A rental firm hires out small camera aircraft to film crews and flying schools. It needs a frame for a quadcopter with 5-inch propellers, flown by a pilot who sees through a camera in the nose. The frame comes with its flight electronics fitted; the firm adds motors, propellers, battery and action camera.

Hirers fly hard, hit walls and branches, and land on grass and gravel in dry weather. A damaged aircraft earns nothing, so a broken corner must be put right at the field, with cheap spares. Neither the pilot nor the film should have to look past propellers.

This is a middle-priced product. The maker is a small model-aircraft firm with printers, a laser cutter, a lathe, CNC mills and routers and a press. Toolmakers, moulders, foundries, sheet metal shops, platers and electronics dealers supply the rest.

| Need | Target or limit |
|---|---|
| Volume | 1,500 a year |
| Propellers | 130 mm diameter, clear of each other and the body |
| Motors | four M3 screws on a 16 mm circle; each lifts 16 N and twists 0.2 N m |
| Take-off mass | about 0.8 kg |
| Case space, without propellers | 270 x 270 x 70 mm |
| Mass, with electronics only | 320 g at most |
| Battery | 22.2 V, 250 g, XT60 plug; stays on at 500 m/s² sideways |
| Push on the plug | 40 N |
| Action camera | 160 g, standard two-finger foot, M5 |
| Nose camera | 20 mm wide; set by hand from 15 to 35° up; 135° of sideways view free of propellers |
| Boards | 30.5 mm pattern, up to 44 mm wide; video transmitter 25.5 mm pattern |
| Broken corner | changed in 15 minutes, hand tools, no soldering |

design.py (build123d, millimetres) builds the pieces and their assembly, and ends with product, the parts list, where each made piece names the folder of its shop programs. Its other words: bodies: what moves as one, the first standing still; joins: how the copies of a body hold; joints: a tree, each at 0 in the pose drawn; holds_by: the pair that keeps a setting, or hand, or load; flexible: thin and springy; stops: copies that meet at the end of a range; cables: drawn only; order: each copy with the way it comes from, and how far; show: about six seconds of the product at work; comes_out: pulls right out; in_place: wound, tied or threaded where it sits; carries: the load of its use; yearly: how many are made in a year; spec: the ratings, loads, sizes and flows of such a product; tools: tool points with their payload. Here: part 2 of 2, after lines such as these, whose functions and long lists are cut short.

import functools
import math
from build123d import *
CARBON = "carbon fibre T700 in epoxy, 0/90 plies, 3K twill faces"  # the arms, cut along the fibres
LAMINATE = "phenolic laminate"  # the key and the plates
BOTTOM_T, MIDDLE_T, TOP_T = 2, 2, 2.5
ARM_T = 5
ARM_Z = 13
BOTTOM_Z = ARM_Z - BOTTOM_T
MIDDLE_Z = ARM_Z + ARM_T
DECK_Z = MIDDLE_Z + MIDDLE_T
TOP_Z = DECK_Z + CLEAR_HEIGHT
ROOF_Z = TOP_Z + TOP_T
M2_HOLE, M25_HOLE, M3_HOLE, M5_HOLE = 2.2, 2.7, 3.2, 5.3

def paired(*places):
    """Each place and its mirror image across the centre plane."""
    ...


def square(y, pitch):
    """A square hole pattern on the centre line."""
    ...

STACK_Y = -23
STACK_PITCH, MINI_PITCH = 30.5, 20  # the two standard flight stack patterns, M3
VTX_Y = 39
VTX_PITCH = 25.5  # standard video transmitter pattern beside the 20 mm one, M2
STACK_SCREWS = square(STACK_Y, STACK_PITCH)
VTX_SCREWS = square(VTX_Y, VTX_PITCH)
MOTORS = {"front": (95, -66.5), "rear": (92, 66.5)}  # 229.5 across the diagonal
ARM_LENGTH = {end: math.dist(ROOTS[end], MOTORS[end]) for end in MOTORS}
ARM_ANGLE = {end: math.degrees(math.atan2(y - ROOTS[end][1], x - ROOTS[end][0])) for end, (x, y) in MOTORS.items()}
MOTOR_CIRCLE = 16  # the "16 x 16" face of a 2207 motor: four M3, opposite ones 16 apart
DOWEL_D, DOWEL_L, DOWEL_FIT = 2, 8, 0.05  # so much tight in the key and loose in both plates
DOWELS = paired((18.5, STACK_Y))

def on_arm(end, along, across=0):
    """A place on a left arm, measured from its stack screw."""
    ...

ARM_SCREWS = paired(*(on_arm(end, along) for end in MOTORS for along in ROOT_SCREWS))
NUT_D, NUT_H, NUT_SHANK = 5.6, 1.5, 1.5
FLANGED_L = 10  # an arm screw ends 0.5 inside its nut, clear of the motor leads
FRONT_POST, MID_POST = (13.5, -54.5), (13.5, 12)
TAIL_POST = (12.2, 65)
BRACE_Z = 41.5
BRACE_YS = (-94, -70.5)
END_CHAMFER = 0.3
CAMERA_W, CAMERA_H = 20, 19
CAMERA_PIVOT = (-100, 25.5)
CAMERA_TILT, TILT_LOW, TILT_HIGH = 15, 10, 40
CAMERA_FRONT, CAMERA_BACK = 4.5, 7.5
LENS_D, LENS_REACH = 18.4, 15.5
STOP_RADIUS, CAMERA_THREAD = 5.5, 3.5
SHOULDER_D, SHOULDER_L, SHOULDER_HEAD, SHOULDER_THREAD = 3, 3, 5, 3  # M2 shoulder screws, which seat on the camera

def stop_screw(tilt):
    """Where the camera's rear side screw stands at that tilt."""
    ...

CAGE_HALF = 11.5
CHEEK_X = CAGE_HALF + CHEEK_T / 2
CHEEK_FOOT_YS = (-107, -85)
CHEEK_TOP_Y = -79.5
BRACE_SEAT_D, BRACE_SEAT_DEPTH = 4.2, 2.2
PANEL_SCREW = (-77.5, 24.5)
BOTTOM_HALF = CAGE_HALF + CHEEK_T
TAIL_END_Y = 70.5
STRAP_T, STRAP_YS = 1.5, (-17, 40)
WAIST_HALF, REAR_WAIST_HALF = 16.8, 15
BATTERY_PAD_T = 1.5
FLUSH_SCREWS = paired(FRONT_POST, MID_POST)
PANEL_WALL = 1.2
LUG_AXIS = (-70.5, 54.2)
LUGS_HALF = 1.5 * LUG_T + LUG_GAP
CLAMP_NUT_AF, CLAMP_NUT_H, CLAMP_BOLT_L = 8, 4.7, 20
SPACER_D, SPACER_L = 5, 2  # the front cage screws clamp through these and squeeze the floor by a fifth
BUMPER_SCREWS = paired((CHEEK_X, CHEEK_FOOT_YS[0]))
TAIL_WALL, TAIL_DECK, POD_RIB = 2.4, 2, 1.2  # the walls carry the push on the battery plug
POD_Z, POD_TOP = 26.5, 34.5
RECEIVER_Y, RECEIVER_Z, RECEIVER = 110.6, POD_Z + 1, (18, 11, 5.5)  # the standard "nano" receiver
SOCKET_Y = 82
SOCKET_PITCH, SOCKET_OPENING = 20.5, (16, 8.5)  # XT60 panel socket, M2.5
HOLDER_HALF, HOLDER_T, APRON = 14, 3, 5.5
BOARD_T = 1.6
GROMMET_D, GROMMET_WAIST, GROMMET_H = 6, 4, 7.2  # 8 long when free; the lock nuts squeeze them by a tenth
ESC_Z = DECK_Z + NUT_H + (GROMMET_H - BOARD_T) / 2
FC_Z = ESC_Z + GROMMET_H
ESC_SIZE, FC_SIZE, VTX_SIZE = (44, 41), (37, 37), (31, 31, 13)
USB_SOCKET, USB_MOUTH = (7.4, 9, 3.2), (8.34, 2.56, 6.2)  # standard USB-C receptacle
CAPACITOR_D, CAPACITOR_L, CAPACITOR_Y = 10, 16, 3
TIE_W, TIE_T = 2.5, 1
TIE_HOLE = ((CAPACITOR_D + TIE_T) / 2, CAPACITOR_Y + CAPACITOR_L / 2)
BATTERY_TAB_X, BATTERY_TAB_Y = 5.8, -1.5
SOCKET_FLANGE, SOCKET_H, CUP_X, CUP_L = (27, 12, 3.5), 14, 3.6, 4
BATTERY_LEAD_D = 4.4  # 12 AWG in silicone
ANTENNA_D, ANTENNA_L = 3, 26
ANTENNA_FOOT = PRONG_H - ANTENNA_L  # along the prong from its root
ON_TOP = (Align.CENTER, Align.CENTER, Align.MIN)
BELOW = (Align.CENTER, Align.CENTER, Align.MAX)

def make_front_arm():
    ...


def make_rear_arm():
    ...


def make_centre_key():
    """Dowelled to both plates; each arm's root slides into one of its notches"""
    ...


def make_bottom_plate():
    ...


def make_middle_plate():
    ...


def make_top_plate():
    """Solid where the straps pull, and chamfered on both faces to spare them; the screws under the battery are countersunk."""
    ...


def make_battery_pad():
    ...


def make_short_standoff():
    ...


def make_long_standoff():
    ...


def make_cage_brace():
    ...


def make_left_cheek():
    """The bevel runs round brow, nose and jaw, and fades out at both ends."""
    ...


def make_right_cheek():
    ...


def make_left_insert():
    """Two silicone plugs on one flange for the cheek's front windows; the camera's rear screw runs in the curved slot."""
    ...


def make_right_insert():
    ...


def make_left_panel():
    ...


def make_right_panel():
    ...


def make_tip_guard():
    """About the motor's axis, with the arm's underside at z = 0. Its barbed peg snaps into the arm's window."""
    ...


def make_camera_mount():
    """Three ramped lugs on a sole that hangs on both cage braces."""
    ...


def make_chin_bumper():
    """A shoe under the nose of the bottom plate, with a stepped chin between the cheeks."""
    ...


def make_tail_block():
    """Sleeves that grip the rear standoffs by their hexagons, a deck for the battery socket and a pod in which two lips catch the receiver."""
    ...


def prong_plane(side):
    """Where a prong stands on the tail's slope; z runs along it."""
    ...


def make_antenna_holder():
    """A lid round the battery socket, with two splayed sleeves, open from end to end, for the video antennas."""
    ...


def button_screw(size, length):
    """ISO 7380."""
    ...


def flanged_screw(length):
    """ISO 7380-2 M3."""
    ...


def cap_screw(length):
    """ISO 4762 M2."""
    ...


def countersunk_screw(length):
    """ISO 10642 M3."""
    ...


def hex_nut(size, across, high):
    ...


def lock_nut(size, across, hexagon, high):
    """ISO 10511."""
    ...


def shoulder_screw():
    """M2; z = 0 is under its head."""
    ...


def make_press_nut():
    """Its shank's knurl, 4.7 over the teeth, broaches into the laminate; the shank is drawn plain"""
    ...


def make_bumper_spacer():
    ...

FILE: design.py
def make_key_dowel():
    """ISO 2338."""
    with BuildPart() as dowel:
        Cylinder(DOWEL_D / 2, DOWEL_L, align=ON_TOP)
        chamfer(dowel.edges().filter_by(GeomType.CIRCLE), END_CHAMFER)
    return dowel.part


# ---------------------------------------------------------------- Bought units

def make_flight_camera():
    """About its pivot, looking along -y."""
    with BuildPart() as camera:
        with BuildSketch(Plane.XZ.offset(CAMERA_FRONT)):
            RectangleRounded(CAMERA_W, CAMERA_H, 2)
        extrude(amount=-CAMERA_FRONT - CAMERA_BACK)
        chamfer(camera.edges().filter_by(Plane.XZ), 0.6)
        rim = LENS_D / 2
        with BuildSketch():
            with BuildLine():
                Polyline((0, -CAMERA_FRONT), (7, -CAMERA_FRONT), (7, -8), (rim, -10), (rim, 0.6 - LENS_REACH), (rim - 0.6, -LENS_REACH), (rim - 2.2, -LENS_REACH), (5.4, 1.8 - LENS_REACH))
                ThreePointArc((5.4, 1.8 - LENS_REACH), (2.8, 0.85 - LENS_REACH), (0, 0.5 - LENS_REACH))
                Line((0, 0.5 - LENS_REACH), (0, -CAMERA_FRONT))
            make_face()
        revolve(axis=Axis.Y)
        with Locations(*[Location((side * CAMERA_W / 2, y, 0), (0, 90 * side, 0)) for side in (1, -1) for y in (0, STOP_RADIUS)]):
            Cylinder(1, CAMERA_THREAD, align=BELOW, mode=Mode.SUBTRACT)  # M2
    return camera.part


def make_grommet():
    with BuildPart() as grommet:
        Cylinder(GROMMET_D / 2, GROMMET_H)
        chamfer(grommet.edges().filter_by(GeomType.CIRCLE), 0.4)
        Cylinder(GROMMET_D, BOARD_T, mode=Mode.SUBTRACT)
        Cylinder(GROMMET_WAIST / 2, BOARD_T)
        Hole(1.52)
    return grommet.part


def stack_board(size, parts):
    """A board of the 30.5 mm stack about its middle; parts are (x, y, width, length, height), below it if the height is negative."""
    with BuildPart() as board:
        with BuildSketch():
            RectangleRounded(*size, 3)
            with Locations(*square(0, STACK_PITCH)):
                Circle(GROMMET_WAIST / 2, mode=Mode.SUBTRACT)
        extrude(amount=BOARD_T)
        for x, y, width, length, height in parts:
            with Locations((x, y, BOARD_T if height > 0 else 0)):
                Box(width, length, abs(height), align=ON_TOP if height > 0 else BELOW)
    return board.part


def make_speed_controller():
    transistors = [(x, y, 5, 5.4, high) for x, y in paired(*[(10, y) for y in (-8.7, -2.9, 2.9, 8.7)], (3.4, 10), (3.4, -9)) for high in (1, -1)]
    motor_pads = [(x, y, 3, 2.4, 0.3) for x, y in paired(*[(ESC_SIZE[0] / 2 - 1.5, 3.6 * k - 9) for k in range(6)])]
    plug = (0, 2 - ESC_SIZE[1] / 2, 10, 4, 3)
    with BuildPart() as controller:
        add(stack_board(ESC_SIZE, [*transistors, *motor_pads, plug, (0, 0, 7, 7, 0.9)]))
        with Locations(*paired((BATTERY_TAB_X, BATTERY_TAB_Y - STACK_Y))):
            Box(8, 5, BOARD_T, align=ON_TOP)
    return controller.part


def make_flight_controller():
    edge = FC_SIZE[1] / 2 - 2
    usb = ((FC_SIZE[0] - USB_SOCKET[0]) / 2, 0, *USB_SOCKET)
    with BuildPart() as controller:
        add(stack_board(FC_SIZE, [usb, (0, -edge, 10, 4, 3), (0, edge, 14, 4, 3), (-2, 0, 10, 10, 1.4), (6, -9, 3, 2.5, 0.9), (-12, 4, 4, 4, 2), (0, 0, 6, 8, -0.9)]))
        with BuildSketch(Plane.YZ.offset(FC_SIZE[0] / 2)):
            with Locations((0, BOARD_T + USB_SOCKET[2] / 2)):
                SlotOverall(*USB_MOUTH[:2])
        extrude(amount=-USB_MOUTH[2], mode=Mode.SUBTRACT)
    return controller.part


def make_capacitor():
    """Along y, with its two leads running straight onto the battery tabs."""
    lead_z = ESC_Z + BOARD_T + 0.4 - DECK_Z
    with BuildPart() as capacitor:
        with Locations(Location((0, 0, CAPACITOR_D / 2), (-90, 0, 0))):
            Cylinder(CAPACITOR_D / 2, CAPACITOR_L, align=ON_TOP)
        fillet(capacitor.edges().filter_by(GeomType.CIRCLE), 0.6)
        with Locations(*[Location((x, 0, lead_z), (90, 0, 0)) for x in (2.5, -2.5)]):
            Cylinder(0.4, CAPACITOR_Y - BATTERY_TAB_Y + 1.5, align=ON_TOP)
    return capacitor.part


def make_cable_tie():
    """Round the capacitor and through the middle plate, with its head below; z = 0 is the plate's top."""
    with BuildPart() as tie:
        with BuildSketch(Plane.XZ):
            for grow, mode in ((TIE_T, Mode.ADD), (0, Mode.SUBTRACT)):
                with Locations((0, CAPACITOR_D / 2)):
                    Circle(CAPACITOR_D / 2 + grow, mode=mode)
                    Rectangle(CAPACITOR_D + 2 * grow, CAPACITOR_D / 2 + MIDDLE_T + grow, align=(Align.CENTER, Align.MAX), mode=mode)
        extrude(amount=TIE_W / 2, both=True)
        with Locations((0, 0, -MIDDLE_T)):
            Box(4.5, 4.5, 3.5, align=BELOW)
    return tie.part


def make_video_transmitter():
    with BuildPart() as unit:
        with BuildSketch():
            RectangleRounded(*VTX_SIZE[:2], 2.5)
        extrude(amount=VTX_SIZE[2])
        with Locations(*square(0, VTX_PITCH)):
            Hole(M2_HOLE / 2)
        with Locations((0, 0, VTX_SIZE[2])):
            with GridLocations(2.8, 0, 7, 1):
                Box(1.4, 26, 1.2, align=BELOW, mode=Mode.SUBTRACT)
    return unit.part


def make_battery_socket():
    """XT60 panel socket; z = 0 is its mouth."""
    wide, deep = (size - 0.3 for size in SOCKET_OPENING)
    with BuildPart() as socket:
        with BuildSketch():
            RectangleRounded(wide, deep, 1.5)
        extrude(amount=-SOCKET_H)
        with BuildSketch(Plane.XY.offset(-HOLDER_T - TAIL_DECK)):
            RectangleRounded(*SOCKET_FLANGE[:2], 4)
            with Locations(*paired((SOCKET_PITCH / 2, 0))):
                Circle(1.25, mode=Mode.SUBTRACT)  # M2.5
        extrude(amount=-SOCKET_FLANGE[2])
        with BuildSketch():
            RectangleRounded(wide - 1.6, deep - 1.6, 0.8)
        extrude(amount=-7.5, mode=Mode.SUBTRACT)
        with Locations(*[(x, 0, -1) for x in (CUP_X, -CUP_X)]):
            Cylinder(1.75, SOCKET_H + CUP_L - 1, align=BELOW)
    return socket.part


def make_receiver():
    with BuildPart() as receiver:
        Box(*RECEIVER, align=ON_TOP)
        chamfer(receiver.edges().filter_by(Plane.XY), 0.2)
    return receiver.part


def make_antenna():
    with BuildPart() as antenna:
        Cylinder(ANTENNA_D / 2, ANTENNA_L, align=ON_TOP)
        chamfer(antenna.edges().filter_by(GeomType.CIRCLE), 0.4)
    return antenna.part


# ---------------------------------------------------------------- Assembly

def up(places, z):
    return [Location((x, y, z)) for x, y in places]


def down(places, z):
    """For screws that go in from below."""
    return [Location((x, y, z), (180, 0, 0)) for x, y in places]


def sideways(x, *places):
    """For screws that go in from the left, then from the right, at (y, z)."""
    return [Location((side * x, y, z), (0, 90 * side, 0)) for side in (1, -1) for y, z in places]


def on_arms(end, along=0):
    """The left and the right arm's place, that far out along it."""
    x, y = on_arm(end, along)
    return [Location((x, y, ARM_Z), (0, 0, ARM_ANGLE[end])), Location((-x, y, ARM_Z), (0, 0, 180 - ARM_ANGLE[end]))]


def on_side(x):
    return Location(Plane.YZ.offset(x))


if __name__ == "__main__":
    front_arm, rear_arm, guard = make_front_arm(), make_rear_arm(), make_tip_guard()
    short_standoff, long_standoff, brace = make_short_standoff(), make_long_standoff(), make_cage_brace()
    press_nut, dowel, grommet, antenna = make_press_nut(), make_key_dowel(), make_grommet(), make_antenna()
    flanged, stack_screw, frame_screw = flanged_screw(FLANGED_L), button_screw(3, 30), button_screw(3, 8)
    socket_screw, flush_screw, cage_screw, camera_screw, vtx_screw = button_screw(2.5, 8), countersunk_screw(8), cap_screw(8), shoulder_screw(), cap_screw(18)
    panel_screw, stack_nut, vtx_nut, bumper_spacer = cap_screw(5), lock_nut(3, 5.5, 2.4, 4), lock_nut(2, 4, 1.6, 2.2), make_bumper_spacer()
    assembly = Compound(children=[
        Location((0, 0, BOTTOM_Z)) * make_bottom_plate(),  # Bottom plate-1
        Location((0, 0, ARM_Z)) * make_centre_key(),  # Centre key-1
        *[place * front_arm for place in on_arms("front")],  # Front arm
        *[place * rear_arm for place in on_arms("rear")],  # Rear arm
        Location((0, 0, MIDDLE_Z)) * make_middle_plate(),  # Middle plate-1
        Location((0, 0, TOP_Z)) * make_top_plate(),  # Top plate-1
        Location((0, 0, ROOF_Z)) * make_battery_pad(),  # Battery pad-1
        *[place * guard for end in MOTORS for place in on_arms(end, ARM_LENGTH[end])],  # Tip guard
        *[place * long_standoff for place in up(paired(FRONT_POST), ARM_Z)],  # Long standoff
        *[place * short_standoff for place in up(paired(MID_POST, TAIL_POST), DECK_Z)],  # Short standoff
        on_side(CAGE_HALF) * make_left_cheek(),  # Left cheek-1
        on_side(-CAGE_HALF) * make_right_cheek(),  # Right cheek-1
        on_side(CAGE_HALF) * make_left_insert(),  # Left insert-1
        on_side(-CAGE_HALF) * make_right_insert(),  # Right insert-1
        *[Location((-CAGE_HALF, y, BRACE_Z), (0, 90, 0)) * brace for y in BRACE_YS],  # Cage brace
        Location() * make_camera_mount(),  # Camera mount-1
        Location() * make_chin_bumper(),  # Chin bumper-1
        on_side(0) * make_left_panel(),  # Left panel-1
        on_side(0) * make_right_panel(),  # Right panel-1
        Location() * make_tail_block(),  # Tail block-1
        Location() * make_antenna_holder(),  # Antenna holder-1
        *[place * press_nut for place in up(ARM_SCREWS + STACK_SCREWS, DECK_Z)],  # Press nut
        *[place * dowel for place in up(DOWELS, ARM_Z + (ARM_T - DOWEL_L) / 2)],  # Key dowel
        *[place * flanged for place in down(ARM_SCREWS, BOTTOM_Z)],  # Arm screw
        *[place * stack_screw for place in down(STACK_SCREWS, BOTTOM_Z)],  # Stack screw
        *[place * frame_screw for place in down(paired(MID_POST, TAIL_POST), MIDDLE_Z)],  # Frame screw
        *[place * frame_screw for place in down(paired(FRONT_POST, (CHEEK_X, CHEEK_FOOT_YS[1])), BOTTOM_Z)],  # Frame screw
        *[place * frame_screw for place in up(paired((CHEEK_X, CHEEK_TOP_Y), TAIL_POST), ROOF_Z)],  # Frame screw
        *[place * flush_screw for place in up(FLUSH_SCREWS, ROOF_Z)],  # Flush screw
        *[place * flanged for place in down(BUMPER_SCREWS, BOTTOM_Z - SPACER_L)],  # Bumper screw
        *[place * bumper_spacer for place in down(BUMPER_SCREWS, BOTTOM_Z)],  # Bumper spacer
        *[place * cage_screw for place in sideways(BOTTOM_HALF - BRACE_SEAT_DEPTH, *[(y, BRACE_Z) for y in BRACE_YS])],  # Brace screw
        *[place * camera_screw for place in sideways(CAMERA_W / 2 + SHOULDER_L, CAMERA_PIVOT, stop_screw(CAMERA_TILT))],  # Camera screw
        *[place * panel_screw for place in sideways(BOTTOM_HALF + PANEL_WALL, PANEL_SCREW)],  # Panel screw
        *[place * socket_screw for place in up(paired((SOCKET_PITCH / 2, SOCKET_Y)), TOP_Z + HOLDER_T)],  # Socket screw
        Location((LUGS_HALF, *LUG_AXIS), (0, 90, 0)) * button_screw(5, CLAMP_BOLT_L),  # Clamp bolt-1
        Location((0, *LUG_AXIS)) * on_side(-LUGS_HALF - CLAMP_NUT_H) * hex_nut(5, CLAMP_NUT_AF, CLAMP_NUT_H),  # Clamp nut-1
        Location((0, *CAMERA_PIVOT), (-CAMERA_TILT, 0, 0)) * make_flight_camera(),  # Flight camera-1
        Location((0, STACK_Y, ESC_Z)) * make_speed_controller(),  # Speed controller-1
        *[place * grommet for place in up(STACK_SCREWS, ESC_Z + BOARD_T / 2)],  # Lower grommet
        Location((0, STACK_Y, FC_Z)) * make_flight_controller(),  # Flight controller-1
        *[place * grommet for place in up(STACK_SCREWS, FC_Z + BOARD_T / 2)],  # Upper grommet
        *[place * stack_nut for place in up(STACK_SCREWS, FC_Z + (BOARD_T + GROMMET_H) / 2)],  # Stack nut
        Location((0, CAPACITOR_Y, DECK_Z)) * make_capacitor(),  # Capacitor-1
        Location((0, TIE_HOLE[1], DECK_Z)) * make_cable_tie(),  # Cable tie-1
        Location((0, VTX_Y, DECK_Z)) * make_video_transmitter(),  # Video transmitter-1
        *[place * vtx_screw for place in down(VTX_SCREWS, MIDDLE_Z)],  # Transmitter screw
        *[place * vtx_nut for place in up(VTX_SCREWS, DECK_Z + VTX_SIZE[2])],  # Transmitter nut
        Location((0, SOCKET_Y, TOP_Z + HOLDER_T)) * make_battery_socket(),  # Battery socket-1
        Location((0, RECEIVER_Y, RECEIVER_Z)) * make_receiver(),  # Receiver-1
        *[Location(prong_plane(side).offset(ANTENNA_FOOT)) * antenna for side in (1, -1)],  # Antenna
    ])


def copies(name, *numbers):
    """copies("Nut", 4) are Nut-1 to Nut-4; copies("Nut", 3, 4) are Nut-3 and Nut-4."""
    first, last = numbers if len(numbers) == 2 else (1, *numbers)
    return [f"{name}-{k}" for k in range(first, last + 1)]


def made(name, material, finish, **more):
    return {name: {"folder": name.lower().replace(" ", "_"), "material": material, "finish": finish, **more}}


def tapped(size, pitch, *holes):
    return [{"male": False, "d": size, "pitch": pitch, "from": list(a), "to": list(b)} for a, b in holes]


def lead(d, colour, *points):
    """A cable on the frame through (place, direction)."""
    return {"d": d, "finish": f"{colour} rubber", "through": [p if isinstance(p[0], str) else ["frame", list(p[0]), list(p[1])] for p in points]}


def step(names, way, travel):
    return {"put": [names] if isinstance(names, str) else names, "from": list(way), "travel": travel}


def arm_steps(end, k, screw):
    """An arm slides in between the plates along its own axis, and its two screws follow."""
    way = on_arms(end)[k - 1].x_axis.direction
    return [step(f"{end.title()} arm-{k}", way, 30), step([f"Arm screw-{screw}", f"Arm screw-{screw + 2}"], UNDER, 20)]


ABOVE, UNDER, LEFT, RIGHT, AFT = (0, 0, 1), (0, 0, -1), (1, 0, 0), (-1, 0, 0), (0, 1, 0)
BATTERY_KG, ACTION_CAMERA_KG, MOTOR_THRUST, PLUG_FORCE = 0.25, 0.16, 16, 40
FULL_THROTTLE = 80  # m/s2: four motors' thrust on 0.8 kg
CRASH = 500  # m/s2: the pack thrown sideways against its straps
BATTERY_Y = 19  # where the pack balances the aircraft; with the action camera it slides aft as far as the tail screws
CLAMP_TIGHT = -720
CLAMP_OUT = round((CLAMP_BOLT_L - 2 * LUGS_HALF) / 0.8 * 360)
CARBON_LOOK, BLACK_STEEL, ANODISED = "#2c2d30 plastic", "blackened steel", "#26272b anodised aluminium"
FLANGED_SCREW = {"bought": f"flanged button head screw M3 x {FLANGED_L} to ISO 7380-2, with locking patch", "finish": BLACK_STEEL, "material": "alloy steel 42CrMo4", "grams": 0.8,
                 "threads": [{"male": True, "d": 3, "pitch": 0.5, "from": [0, 0, 0], "to": [0, 0, -FLANGED_L]}]}
ESC_UNIT = "4-in-1 speed controller 45 A 25.2 V, 30.5 mm, with grommets"
FC_UNIT = "F7 flight controller with gyro, 5 V and 9 V outputs, 30.5 mm, with grommets"
FC_PLUG_Z, FC_BACK_Y = FC_Z + BOARD_T + 1.5, STACK_Y + FC_SIZE[1] / 2
VTX_FRONT_Y, VTX_BACK_Y, VTX_TOP = VTX_Y - VTX_SIZE[1] / 2, VTX_Y + VTX_SIZE[1] / 2, DECK_Z + VTX_SIZE[2]
CAMERA_AFT = (0, math.cos(math.radians(CAMERA_TILT)), -math.sin(math.radians(CAMERA_TILT)))

product = {
    "name": "5-inch FPV drone frame",
    "yearly": 1500,
    "pieces": {
        **made("Front arm", CARBON, CARBON_LOOK), **made("Rear arm", CARBON, CARBON_LOOK), **made("Centre key", LAMINATE, CARBON_LOOK),
        **made("Bottom plate", LAMINATE, CARBON_LOOK), **made("Middle plate", LAMINATE, CARBON_LOOK), **made("Top plate", LAMINATE, "#45474b plastic"),
        **made("Battery pad", "rubber EPDM", "black rubber"),
        **made("Left cheek", "aluminium 6061-T6", ANODISED), **made("Right cheek", "aluminium 6061-T6", ANODISED),
        **made("Short standoff", "aluminium 6061-T6", ANODISED), **made("Long standoff", "aluminium 6061-T6", ANODISED), **made("Cage brace", "aluminium 6061-T6", ANODISED),
        **made("Left insert", "silicone", "#3c3c40 rubber"), **made("Right insert", "silicone", "#3c3c40 rubber"),
        **made("Left panel", "PC", "#1f3340 plastic"), **made("Right panel", "PC", "#1f3340 plastic"),
        **made("Tip guard", "TPU", "clear"), **made("Camera mount", "TPU", "#b9b7aa plastic"), **made("Chin bumper", "TPU", "black plastic"),
        **made("Tail block", "TPU", "#dccfc4 plastic"), **made("Antenna holder", "TPU", "#f0a028 plastic"),
        "Press nut": {"bought": "broaching nut M3 with knurled shank, for laminates", "finish": BLACK_STEEL, "material": "mild steel S235", "grams": 0.3,
                      "threads": tapped(3, 0.5, ((0, 0, NUT_H), (0, 0, -NUT_SHANK)))},
        "Key dowel": {"bought": f"ISO2338 {DOWEL_D}x{DOWEL_L}", "finish": "stainless steel 304"},
        "Bumper spacer": {"bought": "aluminium spacer 3.2 x 5 x 2", "finish": ANODISED, "material": "aluminium 6061-T6", "grams": 0.1},
        # Each screw that has no lock nut comes with a dry nylon locking patch, which doesn't craze the panels; the standard names leave it out
        "Arm screw": FLANGED_SCREW,
        "Stack screw": {"bought": "ISO7380 M3x30", "finish": BLACK_STEEL},
        "Frame screw": {"bought": "ISO7380 M3x8", "finish": BLACK_STEEL},
        "Flush screw": {"bought": "ISO10642 M3x8", "finish": BLACK_STEEL},
        "Bumper screw": FLANGED_SCREW,
        "Brace screw": {"bought": "ISO4762 M2x8", "finish": BLACK_STEEL},
        "Camera screw": {"bought": "shoulder screw M2 x 3, shoulder 3 x 3, with locking patch", "finish": BLACK_STEEL, "material": "alloy steel 42CrMo4", "grams": 0.5,
                         "threads": [{"male": True, "d": 2, "pitch": 0.4, "from": [0, 0, -SHOULDER_L], "to": [0, 0, -SHOULDER_L - SHOULDER_THREAD]}]},
        "Panel screw": {"bought": "ISO4762 M2x5", "finish": BLACK_STEEL},
        "Socket screw": {"bought": "ISO7380 M2.5x8", "finish": BLACK_STEEL},
        "Transmitter screw": {"bought": "ISO4762 M2x18"},
        "Transmitter nut": {"bought": "ISO10511 M2"},
        "Stack nut": {"bought": "ISO10511 M3"},
        "Clamp bolt": {"bought": "ISO7380 M5x20", "finish": "stainless steel 304"},
        "Clamp nut": {"bought": "ISO4032 M5", "finish": "stainless steel 304"},
        "Flight camera": {"bought": "FPV camera 20 mm, 5 V 1 W", "finish": "black plastic", "material": "ABS", "grams": 9,
                          "threads": tapped(2, 0.4, *[((side * CAMERA_W / 2, y, 0), (side * (CAMERA_W / 2 - CAMERA_THREAD), y, 0)) for side in (1, -1) for y in (0, STOP_RADIUS)])},
        "Speed controller": {"bought": ESC_UNIT, "finish": "#1c1f24 plastic", "material": "FR4", "grams": 13},
        "Lower grommet": {"bought": ESC_UNIT, "finish": "yellow rubber", "material": "silicone", "grams": 0.2},
        "Flight controller": {"bought": FC_UNIT, "finish": "#1c3a2a plastic", "material": "FR4", "grams": 8},
        "Upper grommet": {"bought": FC_UNIT, "finish": "yellow rubber", "material": "silicone", "grams": 0.2},
        "Capacitor": {"bought": "low-ESR capacitor 470 uF 35 V, 10 x 16", "finish": "#20242c plastic", "material": "copper", "grams": 2},
        "Cable tie": {"bought": "cable tie 2.5 x 100", "finish": "black plastic", "material": "PA6", "grams": 0.2, "flexible": True},
        "Video transmitter": {"bought": "digital video transmitter 5.8 GHz, 9 V 6 W, 25.5 mm", "finish": "#1c1e2c anodised aluminium", "material": "aluminium 6061-T6", "grams": 18},
        "Battery socket": {"bought": "XT60E1-M panel socket, 30 A, 60 A peak", "finish": "#f4aa24 plastic", "material": "PA6", "grams": 5,
                           "threads": tapped(2.5, 0.45, *[((x, 0, -HOLDER_T - TAIL_DECK), (x, 0, -HOLDER_T - TAIL_DECK - SOCKET_FLANGE[2])) for x, _ in paired((SOCKET_PITCH / 2, 0))])},
        "Receiver": {"bought": "2.4 GHz nano receiver 18 x 11 with ceramic antenna, 5 V 0.5 W", "finish": "dark grey plastic", "material": "FR4", "grams": 1.5},
        "Antenna": {"bought": f"5.8 GHz sleeve dipole antenna {ANTENNA_D} x {ANTENNA_L} on a U.FL lead", "finish": "#8a5a1c plastic", "material": "PA6", "grams": 0.8},
    },
    "bodies": {"frame": [], "camera": ["Flight camera-1", *copies("Camera screw", 4)], "bolt": ["Clamp bolt-1"]},
    "joins": [
        *[[nut, "Middle plate-1", "press"] for nut in copies("Press nut", 12)],
        *[[dowel, "Centre key-1", "press"] for dowel in copies("Key dowel", 2)],
        *[[spacer, "Chin bumper-1", "press"] for spacer in copies("Bumper spacer", 2)],
        *[[standoff, "Tail block-1", "press"] for standoff in copies("Short standoff", 3, 4)],
        *[[guard, arm, "snap"] for guard, arm in zip(copies("Tip guard", 4), copies("Front arm", 2) + copies("Rear arm", 2))],
        *[[brace, "Camera mount-1", "press"] for brace in copies("Cage brace", 2)],
        *[[f"{hand} insert-1", f"{hand} cheek-1", "press"] for hand in ("Left", "Right")],
        *[[f"{hand} panel-1", f"{length} standoff-{k}", "snap"] for k, hand in ((1, "Left"), (2, "Right")) for length in ("Long", "Short")],
        *[[antenna, "Antenna holder-1", "press"] for antenna in copies("Antenna", 2)],
        ["Clamp nut-1", "Camera mount-1", "press"],  # the bolt draws it onto the pocket's floor, and a spanner reaches what stands out
        ["Receiver-1", "Tail block-1", "snap"],
        ["Battery pad-1", "Top plate-1", "glue"],  # self-adhesive
        ["Capacitor-1", "Speed controller-1", "solder"],
        *[["Cable tie-1", held, "tie"] for held in ("Capacitor-1", "Middle plate-1")],
    ],
    "joints": [
        {"name": "camera tilt", "type": "hinge", "on": "frame", "moves": "camera", "at": [0, *CAMERA_PIVOT], "axis": [-1, 0, 0],
         "range": [TILT_LOW - CAMERA_TILT, TILT_HIGH - CAMERA_TILT], "holds_by": ["Left insert-1", "Flight camera-1"]},
        # Tightened by two turns, the bolt closes the lugs on the camera's fingers with about 125 N; at the other end it leaves its nut.
        {"name": "action camera clamp", "type": "screw", "on": "frame", "moves": "bolt", "at": [0, *LUG_AXIS], "axis": [1, 0, 0], "pitch": 0.8, "range": [CLAMP_TIGHT, CLAMP_OUT], "comes_out": True},
    ],
    "stops": [{"joint": "camera tilt", "at": tilt - CAMERA_TILT, "between": ["Camera screw-2", "Left cheek-1"]} for tilt in (TILT_LOW, TILT_HIGH)],
    # Rails, all:
    # 22.2 V from the buyer's six-cell pack, 30 A: battery socket -> two 12 AWG leads -> speed controller and capacitor.
    # Full throttle takes about 120 A. The flight controller's current limiter, fed by the speed controller's shunt, allows that for 2 s and then falls back to 30 A:
    # such a burst warms the leads by 13 K, and the socket as much as 8 s at its 60 A peak rating.
    # Such aircraft have no fuse or stop button: the radio disarms them, the flight controller watches the pack's volts and current, and pulling the plug isolates them.
    # 22.2 V, 1 A, four motor signals and current sense: speed controller -> eight-wire lead -> flight controller, which carries the gyro.
    # 9 V, 0.8 A and serial lines: flight controller -> six-wire lead -> video transmitter; from there one coaxial lead feeds the camera, and two the antennas.
    # 5 V, 0.1 A and serial lines: flight controller -> four-wire lead -> receiver.
    # Each motor's three leads run from their pads along the panel's blister, out through a hood and, in a shrink sleeve, along the arm, which conducts; motors are the buyer's.
    "cables": [
        *[lead(BATTERY_LEAD_D, colour, ((side * (BATTERY_TAB_X + 1.7), BATTERY_TAB_Y, ESC_Z + BOARD_T + 1.4), (0, 1, 0.5)), ((side * 7, VTX_FRONT_Y, VTX_TOP + 5), (0, 1, 0.15)),
               ((side * 4.4, VTX_BACK_Y, VTX_TOP + 5), (0, 1, -0.15)), ((side * CUP_X, SOCKET_Y - 1.7, TOP_Z + HOLDER_T - SOCKET_H - CUP_L + 1.6), AFT)) for side, colour in ((1, "red"), (-1, "black"))],
        lead(1, "white", ((0, STACK_Y - ESC_SIZE[1] / 2, FC_PLUG_Z - GROMMET_H), (0, -1, 0)), ((0, STACK_Y - ESC_SIZE[1] / 2 - 4, FC_PLUG_Z - GROMMET_H / 2), ABOVE), ((0, STACK_Y - FC_SIZE[1] / 2, FC_PLUG_Z), AFT)),
        lead(2, "yellow", ((-3, FC_BACK_Y, FC_PLUG_Z), AFT), ((-3, VTX_FRONT_Y, VTX_TOP - 1.3), (0, 1, -0.1))),
        lead(1.6, "blue", ((0, FC_BACK_Y, FC_PLUG_Z), AFT), ((0, VTX_BACK_Y, VTX_TOP + 2), (0, 1, -0.1)), ((0, SOCKET_Y, POD_Z + 2), (0, 1, -0.1)), ((0, RECEIVER_Y - RECEIVER[1] / 2, RECEIVER_Z + 1.5), AFT)),
        lead(1.6, "black", ["camera", [0, CAMERA_PIVOT[0] + CAMERA_BACK * CAMERA_AFT[1], CAMERA_PIVOT[1] + CAMERA_BACK * CAMERA_AFT[2]], list(CAMERA_AFT)],
             ((0, -72, 22), (0, 1, 0.4)), ((2, -48, 39), (0, 1, 0.4)), ((3, STACK_Y, 41.5), AFT), ((3, 8, 36), (0, 1, -0.35)), ((3, VTX_FRONT_Y, VTX_TOP - 1.3), (0, 1, -0.1))),
        *[lead(1.2, "black", ((side * 6, VTX_BACK_Y, POD_Z), AFT), ((side * 5, TAIL_END_Y + 2, POD_Z - 1), AFT),
               (prong_plane(side).offset(ANTENNA_FOOT).origin, prong_plane(side).z_dir)) for side in (1, -1)],
    ],
    "order": [
        {"put": ["Bottom plate-1"]},
        {"group": "key", "steps": [{"put": ["Centre key-1"]}, step(copies("Key dowel", 2), ABOVE, 15)]},
        step("@key", ABOVE, 15),
        {"group": "deck", "steps": [{"put": ["Middle plate-1"]}, step(copies("Press nut", 12), ABOVE, 10)]},
        step("@deck", ABOVE, 20),
        step(copies("Stack screw", 4), UNDER, 40),  # half a turn loose until the arms are in
        *arm_steps("front", 1, 1), *arm_steps("front", 2, 2), *arm_steps("rear", 1, 5), *arm_steps("rear", 2, 6),
        step(copies("Long standoff", 2) + copies("Short standoff", 2), ABOVE, 35),
        step(copies("Frame screw", 2) + copies("Frame screw", 5, 6), UNDER, 20),
        {"group": "left cheek", "steps": [{"put": ["Left cheek-1"]}, step("Left insert-1", RIGHT, 10)]},
        {"group": "right cheek", "steps": [{"put": ["Right cheek-1"]}, step("Right insert-1", LEFT, 10)]},
        {"group": "cage", "steps": [
            {"put": ["Camera mount-1"]}, step(copies("Cage brace", 2), LEFT, 30),
            step("@right cheek", RIGHT, 15), step(copies("Brace screw", 3, 4), RIGHT, 15), step("@left cheek", LEFT, 15), step(copies("Brace screw", 2), LEFT, 15)]},
        step("@cage", ABOVE, 45),
        step(copies("Frame screw", 7, 8), UNDER, 15),
        {"group": "chin", "steps": [{"put": ["Chin bumper-1"]}, step(copies("Bumper spacer", 2), ABOVE, 10)]},
        step("@chin", UNDER, 15),
        step(copies("Bumper screw", 2), UNDER, 15),
        step("Flight camera-1", [-v for v in CAMERA_AFT], 35),
        step(copies("Camera screw", 2), LEFT, 15), step(copies("Camera screw", 3, 4), RIGHT, 15),
        step(["Speed controller-1", *copies("Lower grommet", 4)], ABOVE, 40),
        step("Capacitor-1", ABOVE, 40),
        {"put": ["Cable tie-1"], "in_place": "tied"},
        step(["Flight controller-1", *copies("Upper grommet", 4)], ABOVE, 35),
        step(copies("Stack nut", 4), ABOVE, 25),
        step("Video transmitter-1", ABOVE, 40),
        step(copies("Transmitter screw", 4), UNDER, 35),
        step(copies("Transmitter nut", 4), ABOVE, 30),
        {"group": "tail", "steps": [
            {"put": ["Tail block-1"]}, step(copies("Short standoff", 3, 4), UNDER, 30), step("Battery socket-1", UNDER, 35), step("Antenna holder-1", ABOVE, 15),
            step(copies("Socket screw", 2), ABOVE, 15), *[step(f"Antenna-{k}", prong_plane(side).z_dir, 30) for k, side in ((1, 1), (2, -1))], step("Receiver-1", UNDER, 15)]},
        step("@tail", ABOVE, 45),
        step(copies("Frame screw", 3, 4), UNDER, 20),
        step("Top plate-1", ABOVE, 25),
        step(copies("Frame screw", 9, 12) + copies("Flush screw", 4), ABOVE, 25),
        step("Battery pad-1", ABOVE, 20),
        step("Clamp nut-1", RIGHT, 20),
        step("Clamp bolt-1", LEFT, 30),
        {"put": ["Left panel-1"], "path": [[13, 0, 0], [0, 0, 50]]},
        {"put": ["Right panel-1"], "path": [[-13, 0, 0], [0, 0, 50]]},
        step("Panel screw-1", LEFT, 15), step("Panel screw-2", RIGHT, 15),
        step(copies("Tip guard", 4), UNDER, 15),
    ],
    "show": [
        {"move": {"camera tilt": TILT_HIGH - CAMERA_TILT}, "seconds": 1.3},
        {"move": {"camera tilt": TILT_LOW - CAMERA_TILT}, "seconds": 1.5},
        {"move": {"camera tilt": 0, "action camera clamp": 1440}, "seconds": 1.6},
        {"move": {"action camera clamp": 0}, "seconds": 1.6},
    ],
    "tools": [{"on": "Camera mount-1", "at": [0, *LUG_AXIS], "payload_kg": ACTION_CAMERA_KG}, {"on": "Battery pad-1", "at": [0, BATTERY_Y, ROOF_Z + BATTERY_PAD_T], "payload_kg": BATTERY_KG}],
    "carries": [{"on": ["Battery pad-1"], "newtons": FULL_THROTTLE * BATTERY_KG}, {"on": ["Camera mount-1"], "newtons": FULL_THROTTLE * ACTION_CAMERA_KG}],
    "spec": {"grams": 258, "volts": 22.2,
             "loads": [*[{"on": f"{end.title()} arm-1", "newtons": MOTOR_THRUST, "way": list(ABOVE), "at": [*MOTORS[end], MIDDLE_Z]} for end in MOTORS],
                       *[{"on": "Top plate-1", "newtons": CRASH * BATTERY_KG, "way": list(RIGHT), "at": [x, y, TOP_Z + TOP_T / 2]} for x, y in zip((WAIST_HALF, REAR_WAIST_HALF), STRAP_YS)],
                       {"on": "Battery socket-1", "newtons": PLUG_FORCE, "way": list(UNDER), "at": [0, SOCKET_Y, TOP_Z + HOLDER_T]}],
             "mates": [["Front arm-1", f"PCD {MOTOR_CIRCLE}"], ["Rear arm-1", f"PCD {MOTOR_CIRCLE}"], ["Middle plate-1", f"holes {STACK_PITCH}"], ["Middle plate-1", f"holes {VTX_PITCH}"]]},
}
